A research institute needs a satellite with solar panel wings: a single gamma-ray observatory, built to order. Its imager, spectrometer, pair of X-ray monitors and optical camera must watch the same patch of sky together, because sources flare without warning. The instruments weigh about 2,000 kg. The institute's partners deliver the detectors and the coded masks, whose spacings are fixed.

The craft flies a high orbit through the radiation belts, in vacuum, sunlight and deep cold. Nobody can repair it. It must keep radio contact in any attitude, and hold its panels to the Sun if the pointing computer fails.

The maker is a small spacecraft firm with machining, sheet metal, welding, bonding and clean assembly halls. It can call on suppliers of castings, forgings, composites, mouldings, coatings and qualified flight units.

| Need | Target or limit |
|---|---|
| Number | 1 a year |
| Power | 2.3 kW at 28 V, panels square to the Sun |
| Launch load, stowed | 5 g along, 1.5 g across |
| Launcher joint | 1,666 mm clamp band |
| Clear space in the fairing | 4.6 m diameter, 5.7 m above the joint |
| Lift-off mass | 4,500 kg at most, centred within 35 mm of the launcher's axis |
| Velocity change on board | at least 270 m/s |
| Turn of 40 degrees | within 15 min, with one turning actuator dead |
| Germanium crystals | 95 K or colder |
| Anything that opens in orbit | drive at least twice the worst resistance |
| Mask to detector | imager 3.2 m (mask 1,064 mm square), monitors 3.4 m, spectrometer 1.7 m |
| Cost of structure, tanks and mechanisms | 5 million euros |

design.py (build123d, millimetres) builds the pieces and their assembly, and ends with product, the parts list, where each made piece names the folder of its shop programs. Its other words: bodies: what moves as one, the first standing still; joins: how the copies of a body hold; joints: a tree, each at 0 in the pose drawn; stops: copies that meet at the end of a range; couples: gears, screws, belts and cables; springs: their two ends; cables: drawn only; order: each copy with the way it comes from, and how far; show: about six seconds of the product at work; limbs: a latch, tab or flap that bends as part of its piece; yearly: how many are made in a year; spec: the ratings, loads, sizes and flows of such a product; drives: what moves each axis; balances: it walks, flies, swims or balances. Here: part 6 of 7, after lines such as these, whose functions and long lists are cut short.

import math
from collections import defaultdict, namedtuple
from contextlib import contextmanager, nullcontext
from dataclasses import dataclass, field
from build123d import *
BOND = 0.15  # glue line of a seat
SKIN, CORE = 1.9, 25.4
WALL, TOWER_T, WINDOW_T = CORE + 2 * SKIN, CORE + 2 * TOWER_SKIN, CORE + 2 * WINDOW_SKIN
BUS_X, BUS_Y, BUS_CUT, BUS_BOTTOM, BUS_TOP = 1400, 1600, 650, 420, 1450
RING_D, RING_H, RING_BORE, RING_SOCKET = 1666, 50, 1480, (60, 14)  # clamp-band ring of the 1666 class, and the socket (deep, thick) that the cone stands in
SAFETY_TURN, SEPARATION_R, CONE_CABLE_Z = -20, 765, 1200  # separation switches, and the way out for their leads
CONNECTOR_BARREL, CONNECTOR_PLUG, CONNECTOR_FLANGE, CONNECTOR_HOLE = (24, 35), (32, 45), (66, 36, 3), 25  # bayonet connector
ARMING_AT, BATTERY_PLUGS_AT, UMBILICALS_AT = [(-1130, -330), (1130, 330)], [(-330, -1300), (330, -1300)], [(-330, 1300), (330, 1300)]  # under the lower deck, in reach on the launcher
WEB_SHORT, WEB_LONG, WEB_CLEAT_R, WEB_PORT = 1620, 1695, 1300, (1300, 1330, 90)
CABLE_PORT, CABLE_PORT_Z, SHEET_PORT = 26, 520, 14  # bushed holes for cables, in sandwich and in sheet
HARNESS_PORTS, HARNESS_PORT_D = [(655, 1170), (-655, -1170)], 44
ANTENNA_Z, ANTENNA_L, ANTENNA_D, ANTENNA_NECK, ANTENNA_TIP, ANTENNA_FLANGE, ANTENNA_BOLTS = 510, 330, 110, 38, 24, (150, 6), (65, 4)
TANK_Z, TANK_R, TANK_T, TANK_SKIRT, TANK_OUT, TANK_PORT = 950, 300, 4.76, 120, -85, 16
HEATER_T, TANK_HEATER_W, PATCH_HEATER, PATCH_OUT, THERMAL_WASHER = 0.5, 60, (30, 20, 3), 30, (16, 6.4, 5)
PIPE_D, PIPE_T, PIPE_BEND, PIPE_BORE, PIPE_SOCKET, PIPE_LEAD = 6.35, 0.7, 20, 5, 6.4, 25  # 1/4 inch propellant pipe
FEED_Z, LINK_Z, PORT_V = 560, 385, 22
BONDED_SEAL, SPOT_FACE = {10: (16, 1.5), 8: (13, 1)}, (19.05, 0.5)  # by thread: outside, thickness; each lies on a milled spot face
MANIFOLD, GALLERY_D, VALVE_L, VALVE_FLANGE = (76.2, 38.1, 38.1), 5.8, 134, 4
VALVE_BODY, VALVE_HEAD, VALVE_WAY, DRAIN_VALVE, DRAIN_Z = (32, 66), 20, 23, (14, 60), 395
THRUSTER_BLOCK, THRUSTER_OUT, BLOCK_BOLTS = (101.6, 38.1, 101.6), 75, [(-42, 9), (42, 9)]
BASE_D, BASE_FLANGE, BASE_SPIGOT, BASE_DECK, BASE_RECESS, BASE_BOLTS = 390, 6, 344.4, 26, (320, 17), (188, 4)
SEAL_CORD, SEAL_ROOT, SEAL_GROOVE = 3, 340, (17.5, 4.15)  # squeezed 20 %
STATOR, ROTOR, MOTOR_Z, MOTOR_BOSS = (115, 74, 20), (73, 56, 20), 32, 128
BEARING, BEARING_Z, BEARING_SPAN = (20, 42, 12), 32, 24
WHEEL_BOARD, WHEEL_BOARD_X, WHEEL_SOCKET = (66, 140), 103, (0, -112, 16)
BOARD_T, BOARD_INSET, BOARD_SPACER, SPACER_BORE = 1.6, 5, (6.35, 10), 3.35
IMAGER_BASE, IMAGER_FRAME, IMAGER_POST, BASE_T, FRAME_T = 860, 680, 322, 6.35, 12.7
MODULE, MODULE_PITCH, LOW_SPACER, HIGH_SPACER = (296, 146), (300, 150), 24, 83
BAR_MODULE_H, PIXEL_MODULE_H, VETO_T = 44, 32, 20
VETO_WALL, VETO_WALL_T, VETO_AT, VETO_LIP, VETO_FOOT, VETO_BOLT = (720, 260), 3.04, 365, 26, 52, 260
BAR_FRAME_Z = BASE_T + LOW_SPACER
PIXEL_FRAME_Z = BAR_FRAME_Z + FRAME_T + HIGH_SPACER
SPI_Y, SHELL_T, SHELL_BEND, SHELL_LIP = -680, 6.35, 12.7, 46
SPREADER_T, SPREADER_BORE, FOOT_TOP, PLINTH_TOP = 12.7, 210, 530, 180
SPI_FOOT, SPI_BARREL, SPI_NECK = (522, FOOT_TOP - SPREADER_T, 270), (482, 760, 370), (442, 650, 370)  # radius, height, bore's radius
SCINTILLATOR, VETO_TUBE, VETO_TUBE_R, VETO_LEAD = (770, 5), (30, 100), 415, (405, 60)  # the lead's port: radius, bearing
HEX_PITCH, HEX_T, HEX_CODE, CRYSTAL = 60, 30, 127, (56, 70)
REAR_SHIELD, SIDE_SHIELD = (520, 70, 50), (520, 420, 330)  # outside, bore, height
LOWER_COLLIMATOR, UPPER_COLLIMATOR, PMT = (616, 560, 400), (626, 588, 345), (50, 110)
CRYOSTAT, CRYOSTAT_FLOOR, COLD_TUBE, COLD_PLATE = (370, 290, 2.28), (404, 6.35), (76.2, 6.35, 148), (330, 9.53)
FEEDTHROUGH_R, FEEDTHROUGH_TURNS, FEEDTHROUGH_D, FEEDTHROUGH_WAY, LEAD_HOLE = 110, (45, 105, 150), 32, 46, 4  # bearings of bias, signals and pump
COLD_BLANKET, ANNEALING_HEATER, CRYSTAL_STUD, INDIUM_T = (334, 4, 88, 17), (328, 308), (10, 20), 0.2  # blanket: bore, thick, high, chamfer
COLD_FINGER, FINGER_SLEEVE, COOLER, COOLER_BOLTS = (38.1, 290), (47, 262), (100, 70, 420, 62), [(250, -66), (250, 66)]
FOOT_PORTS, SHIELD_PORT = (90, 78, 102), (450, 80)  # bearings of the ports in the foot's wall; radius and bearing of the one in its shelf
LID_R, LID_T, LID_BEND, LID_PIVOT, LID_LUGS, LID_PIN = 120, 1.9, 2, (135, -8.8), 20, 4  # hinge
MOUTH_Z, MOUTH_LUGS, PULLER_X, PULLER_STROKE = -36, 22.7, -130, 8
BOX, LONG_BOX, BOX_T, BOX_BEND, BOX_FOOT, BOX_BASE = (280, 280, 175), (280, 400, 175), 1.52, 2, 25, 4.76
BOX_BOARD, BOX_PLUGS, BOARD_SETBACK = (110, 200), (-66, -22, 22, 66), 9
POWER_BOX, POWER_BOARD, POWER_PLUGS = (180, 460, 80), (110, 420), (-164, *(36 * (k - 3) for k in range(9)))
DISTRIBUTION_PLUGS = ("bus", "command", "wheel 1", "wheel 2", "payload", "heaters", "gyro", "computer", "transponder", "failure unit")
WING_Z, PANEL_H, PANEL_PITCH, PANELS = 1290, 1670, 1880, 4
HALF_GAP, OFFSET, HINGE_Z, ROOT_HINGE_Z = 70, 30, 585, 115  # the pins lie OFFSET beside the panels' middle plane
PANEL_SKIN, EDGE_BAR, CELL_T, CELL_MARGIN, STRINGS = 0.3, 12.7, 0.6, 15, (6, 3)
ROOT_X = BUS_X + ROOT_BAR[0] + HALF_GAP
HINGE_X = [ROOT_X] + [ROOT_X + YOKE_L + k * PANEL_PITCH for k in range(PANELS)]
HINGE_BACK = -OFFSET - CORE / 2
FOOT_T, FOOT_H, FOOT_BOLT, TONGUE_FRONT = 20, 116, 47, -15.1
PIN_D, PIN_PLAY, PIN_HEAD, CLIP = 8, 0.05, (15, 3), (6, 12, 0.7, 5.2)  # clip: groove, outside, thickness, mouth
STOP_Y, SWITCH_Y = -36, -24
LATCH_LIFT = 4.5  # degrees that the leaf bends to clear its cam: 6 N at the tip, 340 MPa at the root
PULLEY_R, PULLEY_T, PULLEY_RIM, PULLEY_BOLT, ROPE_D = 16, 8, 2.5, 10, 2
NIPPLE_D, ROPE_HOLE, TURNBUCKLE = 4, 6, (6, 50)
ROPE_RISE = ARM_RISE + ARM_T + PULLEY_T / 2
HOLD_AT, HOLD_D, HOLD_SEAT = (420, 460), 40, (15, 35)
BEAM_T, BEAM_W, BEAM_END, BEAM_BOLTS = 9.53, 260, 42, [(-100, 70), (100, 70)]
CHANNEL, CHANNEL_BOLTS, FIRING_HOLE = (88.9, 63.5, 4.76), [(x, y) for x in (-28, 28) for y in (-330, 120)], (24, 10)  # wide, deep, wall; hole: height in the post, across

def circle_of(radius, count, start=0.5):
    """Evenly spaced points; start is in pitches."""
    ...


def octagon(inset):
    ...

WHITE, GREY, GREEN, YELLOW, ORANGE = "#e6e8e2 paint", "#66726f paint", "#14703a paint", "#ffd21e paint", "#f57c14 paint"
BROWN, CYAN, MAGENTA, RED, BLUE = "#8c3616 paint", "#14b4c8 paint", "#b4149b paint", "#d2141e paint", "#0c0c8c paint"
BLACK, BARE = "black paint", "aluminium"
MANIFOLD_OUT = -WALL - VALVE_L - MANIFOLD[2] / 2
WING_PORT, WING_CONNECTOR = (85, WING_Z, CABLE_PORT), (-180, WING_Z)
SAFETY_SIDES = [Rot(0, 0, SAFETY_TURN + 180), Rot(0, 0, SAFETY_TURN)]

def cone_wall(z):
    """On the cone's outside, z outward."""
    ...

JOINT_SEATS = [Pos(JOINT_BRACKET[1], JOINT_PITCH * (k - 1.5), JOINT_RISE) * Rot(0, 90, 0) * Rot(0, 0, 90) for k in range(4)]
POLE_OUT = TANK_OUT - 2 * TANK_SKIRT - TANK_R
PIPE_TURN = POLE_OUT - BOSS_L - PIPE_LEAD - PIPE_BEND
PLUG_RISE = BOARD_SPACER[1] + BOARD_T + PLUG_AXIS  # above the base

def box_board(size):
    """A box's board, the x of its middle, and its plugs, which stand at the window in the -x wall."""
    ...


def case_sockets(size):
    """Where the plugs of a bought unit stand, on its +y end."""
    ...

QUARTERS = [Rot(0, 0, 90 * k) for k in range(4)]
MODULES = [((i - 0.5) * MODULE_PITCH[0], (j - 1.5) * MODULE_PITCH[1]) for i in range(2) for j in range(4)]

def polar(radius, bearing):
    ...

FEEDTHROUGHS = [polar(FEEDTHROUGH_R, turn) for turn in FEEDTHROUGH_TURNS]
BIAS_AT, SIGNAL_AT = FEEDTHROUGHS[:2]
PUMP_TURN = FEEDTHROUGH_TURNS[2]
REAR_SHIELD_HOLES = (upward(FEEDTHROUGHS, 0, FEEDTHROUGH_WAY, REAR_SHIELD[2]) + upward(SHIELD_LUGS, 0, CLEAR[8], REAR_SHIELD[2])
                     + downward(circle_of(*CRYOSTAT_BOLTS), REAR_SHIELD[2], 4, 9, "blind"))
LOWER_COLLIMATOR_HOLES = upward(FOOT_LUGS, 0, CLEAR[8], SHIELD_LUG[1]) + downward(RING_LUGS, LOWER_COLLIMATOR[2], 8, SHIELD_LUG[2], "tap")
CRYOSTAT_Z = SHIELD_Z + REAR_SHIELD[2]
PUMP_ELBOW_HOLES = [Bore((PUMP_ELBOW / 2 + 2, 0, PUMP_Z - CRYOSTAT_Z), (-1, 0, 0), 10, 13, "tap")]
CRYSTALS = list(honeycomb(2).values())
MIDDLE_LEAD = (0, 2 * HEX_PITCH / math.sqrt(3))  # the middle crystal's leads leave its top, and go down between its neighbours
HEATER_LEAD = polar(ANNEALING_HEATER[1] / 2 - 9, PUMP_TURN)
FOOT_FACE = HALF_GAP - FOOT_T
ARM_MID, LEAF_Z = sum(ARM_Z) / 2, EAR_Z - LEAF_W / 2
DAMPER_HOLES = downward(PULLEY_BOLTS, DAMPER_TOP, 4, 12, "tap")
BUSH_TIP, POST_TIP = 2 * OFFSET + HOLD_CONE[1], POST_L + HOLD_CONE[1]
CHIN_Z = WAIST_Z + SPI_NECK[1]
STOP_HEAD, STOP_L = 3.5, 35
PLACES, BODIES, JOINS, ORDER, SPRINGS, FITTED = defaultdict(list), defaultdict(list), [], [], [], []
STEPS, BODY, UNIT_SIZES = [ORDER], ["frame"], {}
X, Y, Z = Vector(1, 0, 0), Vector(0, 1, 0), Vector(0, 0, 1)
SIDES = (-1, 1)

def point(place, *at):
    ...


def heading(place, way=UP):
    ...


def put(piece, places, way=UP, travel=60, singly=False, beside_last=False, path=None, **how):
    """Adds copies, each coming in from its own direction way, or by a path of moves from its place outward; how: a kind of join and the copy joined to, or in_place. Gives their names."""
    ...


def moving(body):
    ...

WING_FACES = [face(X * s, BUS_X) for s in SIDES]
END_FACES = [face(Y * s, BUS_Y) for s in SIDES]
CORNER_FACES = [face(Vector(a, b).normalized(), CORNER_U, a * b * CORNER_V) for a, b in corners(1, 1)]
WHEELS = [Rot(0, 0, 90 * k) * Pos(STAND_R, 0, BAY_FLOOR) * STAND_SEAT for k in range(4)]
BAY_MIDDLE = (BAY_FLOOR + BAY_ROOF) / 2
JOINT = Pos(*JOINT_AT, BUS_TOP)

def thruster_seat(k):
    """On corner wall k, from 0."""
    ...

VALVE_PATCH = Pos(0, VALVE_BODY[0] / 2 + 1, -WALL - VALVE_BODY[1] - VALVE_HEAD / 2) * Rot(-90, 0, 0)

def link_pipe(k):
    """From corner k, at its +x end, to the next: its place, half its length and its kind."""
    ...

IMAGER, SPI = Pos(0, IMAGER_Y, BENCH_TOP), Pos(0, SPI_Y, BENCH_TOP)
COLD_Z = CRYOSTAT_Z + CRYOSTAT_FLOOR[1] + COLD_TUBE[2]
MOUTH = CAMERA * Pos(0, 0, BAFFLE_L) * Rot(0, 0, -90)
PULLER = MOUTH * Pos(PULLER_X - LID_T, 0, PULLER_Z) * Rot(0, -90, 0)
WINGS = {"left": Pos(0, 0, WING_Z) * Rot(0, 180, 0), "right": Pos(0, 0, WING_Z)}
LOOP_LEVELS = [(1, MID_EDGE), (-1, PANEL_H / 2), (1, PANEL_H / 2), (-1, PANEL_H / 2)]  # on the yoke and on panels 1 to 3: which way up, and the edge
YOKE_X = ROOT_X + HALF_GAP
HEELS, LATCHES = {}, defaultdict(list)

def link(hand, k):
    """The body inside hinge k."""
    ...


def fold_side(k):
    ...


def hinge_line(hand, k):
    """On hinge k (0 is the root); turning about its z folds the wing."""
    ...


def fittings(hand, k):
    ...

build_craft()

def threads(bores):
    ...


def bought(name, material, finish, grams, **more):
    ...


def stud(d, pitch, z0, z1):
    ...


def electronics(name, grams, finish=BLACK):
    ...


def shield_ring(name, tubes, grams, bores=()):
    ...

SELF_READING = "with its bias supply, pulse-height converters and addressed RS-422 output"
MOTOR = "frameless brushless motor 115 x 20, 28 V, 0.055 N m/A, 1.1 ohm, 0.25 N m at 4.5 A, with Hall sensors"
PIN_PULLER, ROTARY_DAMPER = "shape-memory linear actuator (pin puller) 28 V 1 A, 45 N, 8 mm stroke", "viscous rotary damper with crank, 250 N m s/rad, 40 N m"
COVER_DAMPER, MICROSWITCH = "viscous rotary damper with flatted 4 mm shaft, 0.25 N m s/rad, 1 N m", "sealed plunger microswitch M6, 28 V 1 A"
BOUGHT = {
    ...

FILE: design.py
    "Wheel stator": bought(MOTOR, "electrical steel", "copper", 680), "Wheel rotor": bought(MOTOR, "steel", "steel", 260),
    "Bearing inner ring": {"bought": "BEARING 6004"}, "Bearing outer ring": {"bought": "BEARING 6004"},
    "Wheel seal": {"bought": f"ORING {SEAL_ROOT}x{SEAL_CORD}", "material": "rubber FKM"},
    "Cable bush": bought("flanged silicone cable bush 26 x 29", "silicone", "black rubber", 4), "Short cable bush": bought("flanged silicone cable bush 14 x 6.5", "silicone", "black rubber", 0.6),
    "Large cable bush": bought("flanged silicone cable bush 44 x 29", "silicone", "black rubber", 7),
    "Wheel socket": bought("hermetic keyed socket, 8 pins, 7.5 A, with pump-out tube", "stainless steel", "stainless steel", 25),
    "Battery": electronics("nickel-cadmium battery 28 V 24 Ah with thermistor, fuse and thermostatted warmer", 42000),
    "Main regulator": electronics("main bus regulator 28 V 2400 W, with a current limiter on each output and two ground supply inlets", 14000), "Failure detection unit": electronics("failure detection electronics 28 V 10 W, with two supply inlets, a current limiter on each output and its own rate sensor", 6000),
    "Central computer": electronics("central data computer 28 V 25 W", 10000), "Attitude computer": electronics("attitude control computer 28 V 20 W, with two supply inlets and a current limiter on each output", 9000),
    "Transponder": electronics("S-band transponder 28 V 35 W", 5000), "Gyro package": electronics("rate gyro package 28 V 15 W", 4500),
    "Germanium front end": electronics("germanium front-end unit, 19 channels of 0 to 5 kV bias, preamplifier supply and pulse-height conversion, veto logic, annealing control, RS-422 output, 28 V 40 W", 7500),
    "Cooler drive": electronics("cryocooler drive electronics 28 V 200 W", 7000, MAGENTA),
    "Radiation monitor": electronics("radiation monitor 28 V 3 W", 2600, YELLOW), "Sun sensor unit": electronics("Sun sensor electronics 28 V 2 W", 1000, YELLOW),
    "Fine sun sensor": electronics("fine Sun sensor head, 5 V", 1500, WHITE), "Coarse sun sensor": electronics("coarse Sun sensor head, passive", 250, WHITE),
    "Star tracker": electronics("star tracker head 28 V 12 W", 4500, BROWN), "Optical camera": electronics("CCD camera, 50 mm aperture, with its read-out and RS-422 output, 28 V 12 W", 12000, BROWN),
    "Imager mask": bought("tungsten coded mask 1064 x 1064 x 16, 95 x 95 cells of 11.2, wire eroded", "tungsten", "steel", 196000),
    "Mask cover": bought("perforated thermal foil 1240 x 1240, 5 layers", "polyimide foil", "#ffd21e plastic", 150),
    "Spectrometer cover": bought("perforated thermal foil 960 round, 5 layers", "polyimide foil", "#14b4c8 plastic", 70),
    "Pixel module": bought(f"cadmium telluride detector module, 2048 pixels, {SELF_READING}, and a veto gate, 28 V 12 W", "cadmium telluride", "gold", 3500),
    "Bar module": bought(f"caesium iodide detector module, 512 bars, {SELF_READING}, and a veto gate, 28 V 10 W", "caesium iodide", "aluminium", 7500),
    "Floor veto": bought("bismuth germanate veto module 296 x 146 x 20, with photomultipliers, their supply and a wired-OR veto output", "bismuth germanate", BLACK, 6200),
    "Side veto": bought("bismuth germanate veto module 338 x 240 x 20, with photomultipliers, their supply and a wired-OR veto output", "bismuth germanate", BLACK, 11600),
    "Hopper": bought("tungsten sheet hopper, 1 mm", "tungsten", "steel", 43000), "Lead lining": bought("lead sheet 1080 x 2100 x 1", "lead", "grey paint", 25700),
    "Monitor mask": bought("etched tungsten mask foil, 535 mm, 0.5 thick, cells of 3.3, a quarter open", "tungsten", ORANGE, 1900),
    "Monitor detector": bought(f"xenon microstrip X-ray detector, 250 mm, {SELF_READING}, 28 V 25 W", "stainless steel", "stainless steel", 27000),
    "Mask block": bought("tungsten alloy hexagon 59 x 30", "tungsten", "steel", 1630),
    "Cryostat feedthrough": bought("hermetic feedthrough, 19 screened ways for 5 kV", "stainless steel", "stainless steel", 300),
    "Signal feedthrough": bought("hermetic feedthrough, 85 ways", "stainless steel", "stainless steel", 300),
    "Pump elbow": bought("vacuum elbow with M10 side port", "stainless steel", "stainless steel", 550, threads=threads(PUMP_ELBOW_HOLES)),
    "Pump valve": bought("vacuum pump-out valve on a 400 long stem, with KF16 flange", "stainless steel", "stainless steel", 520, threads=stud(10, 1.5, 0, -10)),
    "Indium foil": bought("indium foil 38 x 0.2", "indium", "stainless steel", 1.5), "Cryostat seal": bought("indium sealing wire 1.5 x 1220", "indium", "stainless steel", 15.8),
    "Finger sleeve": bought("multilayer insulation sleeve 47 x 262", "polyimide foil", BARE, 25),
    "Plastic scintillator": bought("plastic scintillator plate 770 x 5, wrapped in reflector and light-tight film, with four windows at its rim", "polyvinyl toluene", "black plastic", 2550),
    "Veto photomultiplier": bought("photomultiplier 25 mm on a potted acrylic light guide, with magnetic shield, high-voltage supply and wired-OR veto output, 28 V 1 W", "glass", BLACK, 180),
    "Germanium crystal": bought("encapsulated germanium detector 56 x 70, with cold preamplifier and M10 stud", "germanium", "aluminium", 1050, threads=stud(10, 1.5, 0, -CRYSTAL_STUD[1])),
    "Rear shield": shield_ring("shield", 18, 85000, REAR_SHIELD_HOLES), "Side shield": shield_ring("shield ring", 54, 209000),
    "Lower collimator": shield_ring("collimator ring 400", 54, 186000, LOWER_COLLIMATOR_HOLES), "Upper collimator": shield_ring("collimator ring 345", 54, 127000),
    "Stirling cooler": bought("Stirling cryocooler 2 W at 80 K, 28 V 90 W", "stainless steel", "stainless steel", 7500),
    "Puller case": bought(PIN_PULLER, "stainless steel", "stainless steel", 70, threads=stud(10, 1.5, 0, -7)), "Puller pin": bought(PIN_PULLER, "stainless steel", "stainless steel", 5),
    "Damper case": bought(ROTARY_DAMPER, "stainless steel", "stainless steel", 400, threads=threads(DAMPER_HOLES)), "Damper lever": bought(ROTARY_DAMPER, "stainless steel", "stainless steel", 130),
    "Latch switch": bought(MICROSWITCH, "stainless steel", "stainless steel", 8, threads=stud(6, 1, 0, -12)),
    "Rod cutter": bought("pyrotechnic rod cutter, 6 mm, with two initiators, each 28 V 5 A for 20 ms", "stainless steel", "stainless steel", 140, threads=stud(24, 3, 0, -18)),
    "Hold-down rod": bought("Ti-6Al-4V hold-down rod 6 x 260, tensioned to 14 kN; drawn cut", "titanium", "titanium", 62),
    "Crush pad": bought("crushable aluminium honeycomb pad 39 x 10, 2 MPa", "aluminium honeycomb", BARE, 1),
    "Bush potting": bought("syntactic epoxy foam core plug 100 x 25.4, 600 kg/m3", "epoxy", BLUE, 100),
    "Pin clip": {"bought": f"DIN6799 {CLIP[0]}"}, "Stop screw": {"bought": f"ISO4017 M5x{STOP_L}", "finish": "stainless steel"},
    "Nut M4": {"bought": "ISO10511 M4"}, "Nut M5": {"bought": "ISO4032 M5"}, "Nut M6": {"bought": "ISO7040 M6"}, "Nut M10": {"bought": "ISO4035 M10"},
    "Nut M8": {"bought": "ISO7040 M8"}, "Large washer": bought("large plain washer for M6 to ISO 7093, 18 x 6.4 x 1.6", "stainless steel", "stainless steel", 2.8),
    **{name: {"bought": name.replace("Screw", "ISO4762"), "finish": "stainless steel"} for name in PLACES if name.startswith("Screw M")},
}

# ================================================================ motion
HINGE_NAMES = {(hand, k): f"{hand} fold {k}" if k else f"{hand} root" for hand in WINGS for k in range(PANELS + 1)}


def latches(angle, *hands):
    return {latch["name"]: angle for hand in hands for latch in LATCHES[hand]}


JOINTS = [
    *({"name": name, "type": "hinge", "on": link(hand, k), "moves": link(hand, k + 1), "at": point(hinge_line(hand, k), 0, 0),
       "axis": heading(hinge_line(hand, k)), "range": [0, 180 if k else 90], "after": latches(LATCH_LIFT, hand)} for (hand, k), name in HINGE_NAMES.items()),
    *({"name": f"wheel {k + 1}", "type": "hinge", "on": "frame", "moves": f"rotor {k + 1}", "at": point(at, 0, 0, BEARING_Z), "axis": heading(at)} for k, at in enumerate(WHEELS)),
    {"name": "cover release", "type": "slide", "on": "frame", "moves": "puller pin", "at": point(PULLER, 0, 0), "axis": heading(PULLER), "range": [0, PULLER_STROKE]},
    {"name": "cover", "type": "hinge", "on": "frame", "moves": "camera cover", "at": point(MOUTH, LID_PIVOT[0], 0, LID_PIVOT[1]), "axis": heading(MOUTH, (0, 1, 0)),
     "range": [0, 180], "after": {"cover release": PULLER_STROKE}},
]
WHEEL_SHOW = {"wheel 1": 1, "wheel 2": -1, "wheel 3": 1, "wheel 4": -1}

# ================================================================ cables
CABLES, SOCKETS_TAKEN = [], defaultdict(int)
FREE_LANES = [sorted(((10 * a, 10 * b) for a in range(-4, 5) for b in range(-4, 5) if math.hypot(a, b) <= 4), key=lambda lane: -math.hypot(*lane)) for _ in range(8)]  # in each web's port
LOOM, WING_LOOM, TOWER_LOOM = "white plastic", "#0c0c8c plastic", "#14703a plastic"
TRAY_Z, TRAY_DEPTH, PLUG_Z = 1285, 240, BOX_BASE + PLUG_RISE
BAY_EASE, BEND_EASE = 40, 12  # diameters over which a bend eases out: in the open bays, and elsewhere; on the wings the looms are tied down close
PORT_RUN = 60  # so far before a web's port, a loom turns square to it


def route(d, ease, *way):
    """Points round these corners, with bends of four diameters that ease out into the short runs. A name among them is the body that carries those after it."""
    body, corners_of, through = "frame", [], []
    for item in way:
        if isinstance(item, str):
            body = item
        else:
            corners_of.append((body, Vector(item)))
    runs = [b[1] - a[1] for a, b in zip(corners_of, corners_of[1:])]
    bends = [min(4 * d * math.tan(math.radians(a.get_angle(b)) / 2) + d / 2, 0.49 * a.length, 0.49 * b.length) for a, b in zip(runs, runs[1:])]
    for (body, start), (next_body, end), run, head, tail in zip(corners_of, corners_of[1:], runs, [0, *bends], [*bends, 0]):
        start, end, bent_ends = start + run.normalized() * head, end - run.normalized() * tail, (head > 0) + (tail > 0)
        if body == next_body and (end - start).length < bent_ends * ease * d:
            through.append((body, start + (end - start) * ((head > 0) / bent_ends), run))
        else:
            through += [(body, start, run), (next_body, end, run)]
    return through


def cable(d, through, finish):
    CABLES.append({"d": d, "finish": finish, "through": [[body, [round(v, 2) for v in at], [round(v, 4) for v in run.normalized()]] for body, at, run in through]})


def lead(d, *way, finish=LOOM, ease=BEND_EASE):
    cable(d, route(d, ease, *way), finish)


def trace(place, *points):
    return [point(place, *p) for p in points]


def bus_lead(d, first, last, finish=LOOM, ease=BAY_EASE):
    """Joins two ends, each given from its terminal to the harness tray, the short way round through the webs' ports."""
    webs = [Vector(*p).normalized() for p in octagon(WALL)]
    bay, goal = (sum(math.atan2(w.Y, w.X) % math.tau < math.atan2(p[1], p[0]) % math.tau for w in webs) % 8 for p in (first[-1], last[-1]))
    step, ports = 1 if (goal - bay) % 8 <= 4 else -1, []
    while bay != goal:
        k = (bay + (step > 0)) % 8
        along, (out, up) = webs[k], FREE_LANES[k].pop()
        ports.append(("frame", along * (WEB_PORT[0] + out) + Z * (WEB_PORT[1] + up), Z.cross(along) * (step * PORT_RUN)))
        bay = (bay + step) % 8
    if ports:
        (_, enter, before), (_, leave, after) = ports[0], ports[-1]
        cable(d, route(d, ease, *first, enter - before, enter)[:-1] + ports + route(d, BAY_EASE, leave, leave + after, *last[::-1])[1:], finish)
    else:
        lead(d, *first, *last[::-1], finish=finish, ease=ease)


def unit_end(piece, copy=0, shared=False):
    """From the next free socket of a bought unit to the tray; a thin lead may share the hood of the one before."""
    SOCKETS_TAKEN[piece, copy] += not shared
    x, y, z = case_sockets(UNIT_SIZES[piece])[SOCKETS_TAKEN[piece, copy] - 1]
    x, reach = x + 6 * shared, y + 75 - z / 5
    return trace(PLACES[piece][copy], (x, y, z), (x, reach, z), (x, reach, TRAY_DEPTH))


def plug(place, k, reach=50, shift=0, size=BOX):
    """From a plug of a box's board, out through the window."""
    x, y = BOARD_SETBACK - size[0] / 2, box_board(size)[2][k] + shift
    return trace(place, (x, y, PLUG_Z), (x - reach, y, PLUG_Z))


def board_end(piece, copy, k, shift=0):
    """From a plug of a distribution or release board to the tray."""
    place = PLACES[piece][copy] * Pos(-box_board(POWER_BOX)[1], 0, -BOX_BASE - BOARD_SPACER[1])
    way = plug(place, k, 80, shift, POWER_BOX)
    return way + [tuple(Vector(way[1]) + Vector(heading(place)) * (TRAY_DEPTH - PLUG_Z))]


def outlet(copy, load):
    return board_end("Distribution board", copy, DISTRIBUTION_PLUGS.index(load))


def wall_port(side, s, along=0, up=0):
    """From outside a wing wall to the tray."""
    return trace(side, *((s * WING_PORT[0] + along, WING_PORT[1] + up, out) for out in (42, -TRAY_DEPTH)))


def corner_riser(side, s, z, out):
    return trace(side, (s * 345, z, out), (s * 345, TRAY_Z, out), (s * 200, TRAY_Z, -TRAY_DEPTH))


def deck_end(at, dx, dy=0, top=BAY_MIDDLE):
    """From the back of a connector in the lower deck, upward."""
    return [(at[0] + dx, at[1] + dy, z) for z in (BUS_BOTTOM + CONNECTOR_BARREL[1], top)]


FREE_WAYS = list(zip([seat * Pos(x, y) for x, y in circle_of(6, 3) for seat in JOINT_SEATS], circle_of(5, 3) + circle_of(15, 9)))  # in the module connectors and the deck's port


def across_joint(d, way, source, finish=LOOM):
    """A loom of the payload module runs over the bench's edge to a module connector; another goes on from there, through the upper deck."""
    (seat, (dx, dy)), (x, y) = FREE_WAYS.pop(0), HARNESS_PORTS[0]
    plugged, out = trace(JOINT * seat, (0, 0, CONNECTOR_PLUG[1]), (0, 0, CONNECTOR_PLUG[1] + 50))
    lead(d, *way, (*out[:2], way[-1][2]), out, plugged, finish=finish)
    back = trace(JOINT * seat, (0, 0, -CONNECTOR_BARREL[1]), (0, 0, -CONNECTOR_BARREL[1] - 40))
    bus_lead(d, back + [(x + dx, y + dy, back[1][2]), (x + dx, y + dy, TRAY_Z)], source, ease=BEND_EASE)


REGULATOR, FAILURE_UNIT, CENTRAL, ATTITUDE = "Main regulator", "Failure detection unit", "Central computer", "Attitude computer"


def wire_power():
    """Each side's distribution board feeds one of each pair of units, and the failure detection unit."""
    for k, computer in enumerate((ATTITUDE, CENTRAL)):
        bus_lead(9, unit_end("Battery", k), deck_end(BATTERY_PLUGS_AT[k], 5.5))
        bus_lead(9, deck_end(BATTERY_PLUGS_AT[k], -5.5, top=TRAY_Z), unit_end(REGULATOR))
        bus_lead(6, deck_end(UMBILICALS_AT[k], 5, top=TRAY_Z), unit_end(REGULATOR))
        bus_lead(3, deck_end(UMBILICALS_AT[k], -5, top=TRAY_Z), unit_end(CENTRAL))
        bus_lead(9, outlet(k, "bus"), unit_end(REGULATOR))
        bus_lead(3, outlet(k, "command"), unit_end(CENTRAL))
        for load, end in (("gyro", unit_end("Gyro package", k)), ("computer", unit_end(computer)), ("transponder", unit_end("Transponder", k)), ("failure unit", unit_end(FAILURE_UNIT))):
            bus_lead(4, outlet(k, load), end)
    bus_lead(4, unit_end(REGULATOR), unit_end(ATTITUDE))


def wire_release():
    """The prime and the redundant release board each have a line of their own to one initiator of every cutter, through their arming plug."""
    posts = [(side, a, b) for side in WING_FACES for a in SIDES for b in SIDES]
    for k, (s, turn) in enumerate(zip(SIDES, SAFETY_SIDES)):
        bus_lead(5, board_end("Release board", k, 0), unit_end(REGULATOR))
        bus_lead(3, board_end("Release board", k, 1, 2), unit_end(CENTRAL))
        switch = trace(turn, (SEPARATION_R, 0, RING_H), (SEPARATION_R, 0, RING_H + 120))
        bus_lead(3, switch + trace(turn * cone_wall(CONE_CABLE_Z), (0, 0, -45), (0, 0, 60)), board_end("Release board", k, 1, -2))
        for n, (side, a, b) in enumerate(posts):
            dx, dy = 4 * (n % 4) - 6, 4 * (n // 4) + 2
            plugged = board_end("Release board", k, n + 2)
            bus_lead(3, plugged, deck_end(ARMING_AT[k], dx, -s * dy, plugged[-1][2]))
            post = side * Pos(a * HOLD_AT[0], WING_Z + b * HOLD_AT[1] + 2 * s, BEAM_T + CHANNEL[2])
            fire = trace(post, (0, 0, POST_TIP - 70), (0, 0, FIRING_HOLE[0]), (a * (WING_PORT[0] + 40 - HOLD_AT[0]), 0, FIRING_HOLE[0]))
            bus_lead(3, fire + wall_port(side, a, 5 * s, 7 * b), deck_end(ARMING_AT[k], dx, s * dy, TRAY_Z), "#66726f plastic")


def wire_heaters():
    """Both circuits run from tank to tank, and on from each to its manifold, tank pipe, latch valves, thruster block and link pipe."""
    band, r = POLE_OUT + TANK_R + TANK_HEATER_W / 2, TANK_R + BOND + HEATER_T

    def tank(k, out):
        return trace(CORNER_FACES[k], (0, TANK_Z + r, band + out), (0, TRAY_Z + 20, band + out))

    for k, corner in enumerate((1, 3)):
        bus_lead(4, tank(corner, 0), outlet(k, "heaters"))
    for k, side in enumerate(CORNER_FACES):
        if k:
            bus_lead(4, tank(k - 1, 12), tank(k, -12))
        top, over, (pipe_at, half, _), beside_pipe = FEED_Z + MANIFOLD[1] / 2 + PATCH_HEATER[2], FEED_Z + 45, link_pipe(k), PIPE_D / 2 + 1.5
        lead(2.5, *trace(side, (0, TANK_Z - r, band), (0, over, band), (0, over, MANIFOLD_OUT), (0, top, MANIFOLD_OUT)))
        lead(2.5, *trace(side, (0, top, MANIFOLD_OUT + 6), (0, over, MANIFOLD_OUT + 6)), *trace(thruster_seat(k) * VALVE_PATCH, (0, 0, 28), (0, 0, PATCH_HEATER[2])))
        behind = PIPE_TURN - PIPE_D / 2 - HEATER_T
        lead(2.5, *trace(side, (8, top, MANIFOLD_OUT - 6), (8, over, MANIFOLD_OUT - 6), (20, over, behind - 25), (0, over, behind - 25), (0, over, behind)))
        port, block = CABLE_PORT_Z + 6, point(thruster_seat(k), 0, -THRUSTER_BLOCK[1] / 2 - PATCH_HEATER[2], PATCH_OUT)
        lead(2.5, *trace(side, (8, top, MANIFOLD_OUT), (8, over, MANIFOLD_OUT), (70, over, -120), (70, port, -120), (0, port, -90), (0, port, PATCH_OUT)), block)
        riser = trace(pipe_at, (half + beside_pipe, 0, FEED_Z - 60), (half + beside_pipe, 0, LINK_Z - beside_pipe), (half - PIPE_BEND, 0, LINK_Z - beside_pipe))
        lead(2.5, *trace(side, (-8, top, MANIFOLD_OUT), (-8, over, MANIFOLD_OUT), (-70, over, MANIFOLD_OUT), (-70, FEED_Z - 40, MANIFOLD_OUT + 20)), *riser)

def wire_service_module():
    bus_lead(4, unit_end(REGULATOR), unit_end(CENTRAL))
    bus_lead(5, unit_end(FAILURE_UNIT), unit_end(ATTITUDE))
    bus_lead(5, unit_end(CENTRAL), unit_end(ATTITUDE))
    for k, side in enumerate(END_FACES):
        bus_lead(4, unit_end("Gyro package", k), unit_end(ATTITUDE))
        bus_lead(4, unit_end("Transponder", k), unit_end(CENTRAL))
        lead(5, *unit_end("Transponder", k)[:2], *trace(side, (0, TRAY_Z, -110), (0, ANTENNA_Z, -110), (0, ANTENNA_Z, 0)), finish="copper")
    x, y, _ = WHEEL_SOCKET
    for k, at in enumerate(WHEELS):
        for d, shift, source in ((5, -2.5, outlet(1 - k // 2, f"wheel {k % 2 + 1}")), (3, 2.5, unit_end(ATTITUDE))):
            under = trace(at, (x + shift, y, BASE_RECESS[1] - 10), (x + shift, y, -60), (x + shift, -260, -60))
            bus_lead(d, under + [(*under[-1][:2], TRAY_Z)], source)
        top, reach = BASE_DECK + BOARD_SPACER[1] + BOARD_T + 4, WHEEL_BOARD[1] / 2
        lead(3, *trace(at, (x, y, BASE_DECK + 3), (x, y, top + 4), (WHEEL_BOARD_X, y + 15, top), (WHEEL_BOARD_X, -reach, top)))
        winding = MOTOR_Z + STATOR[2]
        lead(4, *trace(at, (WHEEL_BOARD_X, reach, top), (WHEEL_BOARD_X, reach + 30, top), (0, reach + 35, winding + 14), (0, 66, winding + 14), (0, 46, winding)))
    for k, side in enumerate(CORNER_FACES):
        z, seat = CABLE_PORT_Z, thruster_seat(k)
        for s, unit in zip(SIDES, (ATTITUDE, FAILURE_UNIT)):
            valve = trace(seat, *((s * PORT_V, z - FEED_Z, out) for out in (THRUSTER_OUT - 18, 38))) + trace(side, (s * 2.5, z, 18), (s * 2.5, z, -80))
            bus_lead(3, valve + corner_riser(side, s, z, -80), unit_end(unit))
            coil = trace(seat, (s * PORT_V, -VALVE_BODY[0] / 2, -64), (s * PORT_V, -28, -64))
            bus_lead(3, coil + corner_riser(side, s, z + 12, -64), unit_end(unit, shared=True))
        sensor = trace(side, (MANIFOLD[0] / 2 - SPOT_FACE[1] + BONDED_SEAL[8][1] + 60, FEED_Z, MANIFOLD_OUT), (200, FEED_Z, MANIFOLD_OUT))
        bus_lead(3, sensor + corner_riser(side, 1, FEED_Z, -70), unit_end(CENTRAL))


def wire_wing(hand, side):
    """The loom lies on the panels' backs and crosses each hinge along its axis, where it only twists."""
    wing, back, levels = WINGS[hand], -CORE / 2 - 6.5, (-250, -400)
    socket = side * Pos(*WING_CONNECTOR)
    bus_lead(8, unit_end(REGULATOR), trace(socket, (0, 0, -CONNECTOR_BARREL[1]), (0, 0, -TRAY_DEPTH)))
    way = trace(socket, (0, 0, CONNECTOR_PLUG[1]), (0, 0, CONNECTOR_PLUG[1] + 32))
    off_wall, beside_root, _ = point(wing.inverse(), *way[1])
    way += trace(wing, (off_wall, beside_root, -330), (ROOT_X, -OFFSET, -330)) + [link(hand, 1)]
    way += trace(wing, (ROOT_X, -OFFSET, -205), (YOKE_X + 110, back, -205), (HINGE_X[1] - 150, back, -680), (HINGE_X[1] - 90, back, -600), (HINGE_X[1] - 90, back, levels[1]))
    for k in range(1, PANELS + 1):
        x, y, inner, outer = HINGE_X[k], fold_side(k) * OFFSET, levels[k % 2], levels[1 - k % 2]
        way += trace(wing, (x - 45, back, inner), (x, y, inner)) + [link(hand, k + 1)] + trace(wing, (x, y, outer), (x + 45, back, outer))
        for s in SIDES:
            edge, z = x + HALF_GAP, outer + 30 if s < 0 else 60
            tap = trace(wing, (edge + CELL_MARGIN + 5, CORE / 2 + 2.5, z), (edge - 12, CORE / 2 + 2.5, z), (edge - 12, back + 3, z), (edge + 45 + 10 * s, back + 3, z), (edge + 45 + 10 * s, back, outer))
            lead(2.5, link(hand, k + 1), *tap, finish=WING_LOOM, ease=0)
    way += trace(wing, (HINGE_X[PANELS] + HALF_GAP + 60, back, outer))
    lead(8, *way, finish=WING_LOOM, ease=0)
    for k in range(PANELS + 1):
        at, x = fittings(hand, k)[1], -FOOT_FACE + 10
        drop = trace(at, (x, SWITCH_Y, ARM_MID - 4.5), (x, SWITCH_Y, -8), (x, HINGE_BACK - 5, -8), (x, HINGE_BACK - 5, -FOOT_H / 2 - 12))
        z = fold_side(k) * (HINGE_Z - FOOT_H / 2 - 12)
        home = trace(wing, (HINGE_X[k] - 55, back, z), (HINGE_X[k] - 90, back, z), (HINGE_X[k] - 90, back, levels[k % 2])) if k else trace(wing, (BUS_X + 42, 20, -45), (BUS_X + 42, beside_root, -45), (off_wall, beside_root, -45))
        lead(1.6, link(hand, k), *drop, *home, finish=WING_LOOM, ease=0)


def rig_wing(hand):
    """Wire ropes keep the hinges in step; each is fast in a pulley of the link before and in one of the link after."""
    for k, (up, edge) in enumerate(LOOP_LEVELS):
        y, run = fold_side(k) * OFFSET, HINGE_X[k + 1] - HINGE_X[k]
        at = WINGS[hand] * Pos(HINGE_X[k], y, up * (edge + ROPE_RISE)) * Rot(0, 0, math.degrees(math.atan2(-2 * y, run)))
        span, near = math.hypot(run, 2 * OFFSET), PULLEY_R * (1 if k else 2)
        wraps = [(span, PULLEY_R, angle) for angle in (0, 45, 90)] + [(0, near, angle) for angle in range(90, 271, 45)] + [(span, PULLEY_R, angle) for angle in (270, 315, 0, 45, 75)]
        through = [[link(hand, k + 1), point(at * Pos(x, 0) * Rot(0, 0, angle), r, 0), heading(at * Rot(0, 0, angle), (0, 1, 0))] for x, r, angle in wraps]
        CABLES.append({"d": ROPE_D, "finish": "stainless steel", "through": through + [[link(hand, k + 2), point(at, span, 0), heading(at, (0, -1, 0))]]})
        strands = [at * Pos(span / 2, s * (near + PULLEY_R) / 2) * Rot(0, 0, s * math.degrees(math.atan2(PULLEY_R - near, span))) for s in SIDES]
        with moving(link(hand, k + 1)):  # each travels 50 mm with its rope
            put("Turnbuckle", [strand * Rot(0, 90, 0) * Pos(0, 0, -TURNBUCKLE[1] / 2) for strand in strands], in_place="threaded")


CRYSTAL_TOP, COOLER_Z = COLD_Z + COLD_PLATE[1] + CRYSTAL[1], SPREADER_T + COOLER[3]
BAR_TOP, PIXEL_TOP, VETO_POCKET = BAR_FRAME_Z + FRAME_T + BAR_MODULE_H, PIXEL_FRAME_Z + FRAME_T + PIXEL_MODULE_H, VETO_AT - 12
DETECTOR_CHAIN, VETO_CHAIN, JUMPER_OUT = 3.5, 3, 22  # across the jumpers, whose supply cores of 0.6 mm2 bear the 10 A fuse ahead of them; how far they stand off


def past_pillar(s, z):
    """From a front corner of the veto walls to the modules."""
    return [(s * VETO_POCKET, -VETO_POCKET, z), (s * 339, -339, z), (s * 338, -290, z)]


def module_socket(s, top):
    """On a front module."""
    x, y = MODULES[0]
    return [(-s * x, y - 20, top), (-s * x, y - 20, top + 26)]


def jumper(d, first, second, out, place=IMAGER):
    """Between two neighbouring modules, out from their faces."""
    first, second = Vector(first), Vector(second)
    step = (second - first).normalized() * 15
    lead(d, *trace(place, *(tuple(p) for p in (first + step, first + step + out, second - step + out, second - step))))


def wire_imager():
    """Each layer's modules are chained; floor and side veto make a third chain, which carries their supply and the veto pair."""
    snake, low, high = MODULES[:4] + MODULES[:3:-1], BASE_T + VETO_T / 2, PIXEL_TOP + 50
    for (x0, y0), (x1, y1) in zip(snake, snake[1:]):
        for top in (BAR_TOP, PIXEL_TOP):
            jumper(DETECTOR_CHAIN, (x0, y0, top), (x1, y1, top), Z * JUMPER_OUT)
        out, half = (X * math.copysign(1, x0), MODULE[0] / 2) if x0 == x1 else (Y, MODULE[1] / 2)
        jumper(VETO_CHAIN, Vector(x0, y0, low) + out * half, Vector(x1, y1, low) + out * half, out * 42)
    x, y, _ = module_socket(1, 0)[0]
    inside, middle = VETO_AT - VETO_T, IMAGER_FRAME / 4
    lead(VETO_CHAIN, *trace(IMAGER, (inside, y, high), (inside - JUMPER_OUT, y, high), *past_pillar(1, high)[::-1], *past_pillar(1, low), (325, y, low), (x + MODULE[0] / 2, y, low)))
    for k, turn in enumerate(QUARTERS):
        jumper(VETO_CHAIN, point(turn, inside, -middle, high), point(turn, inside, middle, high), Vector(heading(turn, (-1, 0, 0))) * JUMPER_OUT)
        if k < 3:
            lead(VETO_CHAIN, *trace(IMAGER * turn, (inside, middle + 15, high), (inside - JUMPER_OUT, middle + 15, high), (middle + 15, inside - JUMPER_OUT, high), (middle + 15, inside, high)))


def wire_spectrometer():
    """Each crystal has a screened lead for its bias, and one of four cores for its preamplifier's supply and signal; they run round the cold tube to their
    feedthroughs."""
    pins = CRYOSTAT_Z + 2 * CRYOSTAT_FLOOR[1]
    for s, goal, port in zip(SIDES, FEEDTHROUGH_TURNS, FEEDTHROUGHS):
        for k, crystal in enumerate(CRYSTALS):
            x, y = crystal if any(crystal) else MIDDLE_LEAD
            z, off = COLD_Z - 26 - 4.5 * k - 1.25 * s, (math.degrees(math.atan2(y, x)) - goal + 180) % 360 - 180
            hole, pin = (x + s, y), [at + v / 12 for at, v in zip(port, crystal)]
            start = [(*hole, COLD_Z + COLD_PLATE[1] - CRYSTAL_STUD[1])] if any(crystal) else [(s, 0, CRYSTAL_TOP), (s, 0, CRYSTAL_TOP + 12), (*hole, CRYSTAL_TOP + 12)]
            detour = [(*polar(COLD_TUBE[0], goal + math.copysign(turn, off)), z) for turn in (105, 45) if turn < abs(off) - 20]
            lead(1.5, *trace(SPI, *start, (*hole, z), *detour, (*pin, z), (*pin, pins)))
    foil, top, pin = polar(sum(ANNEALING_HEATER) / 4, PUMP_TURN), COLD_Z + COLD_PLATE[1] + HEATER_T, (SIGNAL_AT[0] - 13, SIGNAL_AT[1])
    lead(2, *trace(SPI, (*foil, top), (*foil, top + 12), (*HEATER_LEAD, top + 12), (*HEATER_LEAD, pins + 25), (*pin, pins + 25), (*pin, pins)))
    at, lane = SPI * Rot(0, 0, SHIELD_PORT[1]), SHIELD_PORT[0]
    rings = [(SIDE_SHIELD, CRYOSTAT_Z), (LOWER_COLLIMATOR, FOOT_TOP), (UPPER_COLLIMATOR, FOOT_TOP + LOWER_COLLIMATOR[2])]
    low, high = ([(size[0] / 2 + PMT[1], 0, z + size[2] * sixths / 6) for size, z in rings] for sixths in (1, 5))
    for first, second in zip(high, low[1:]):
        lead(3, *trace(at, first, (lane, *first[1:]), (lane, *second[1:]), second))
    over, gap = high[2][2] + 45, SPI_BARREL[2] - 25
    shelf = CHIN_Z + SHELL_T
    top, ring = shelf + VETO_TUBE[1], shelf + VETO_TUBE[1] + 30

    def tube(bearing):
        return [(*polar(VETO_TUBE_R, bearing), z) for z in (ring, top)]

    lead(3, *trace(at, high[2], (lane, *high[2][1:]), (lane, 0, over), (gap, 0, over), (gap, 0, shelf - 250)),
         *trace(SPI, *((*polar(*VETO_LEAD), z) for z in (shelf - 80, ring)), *((*polar(lane, bearing), ring) for bearing in (68, 78)), *tube(89)))
    for bearing in (90, 180, 270):
        lead(3, *trace(SPI, *tube(bearing + 1)[::-1], *((*polar(lane, bearing + step), ring) for step in range(12, 80, 11)), *tube(bearing + 89)))
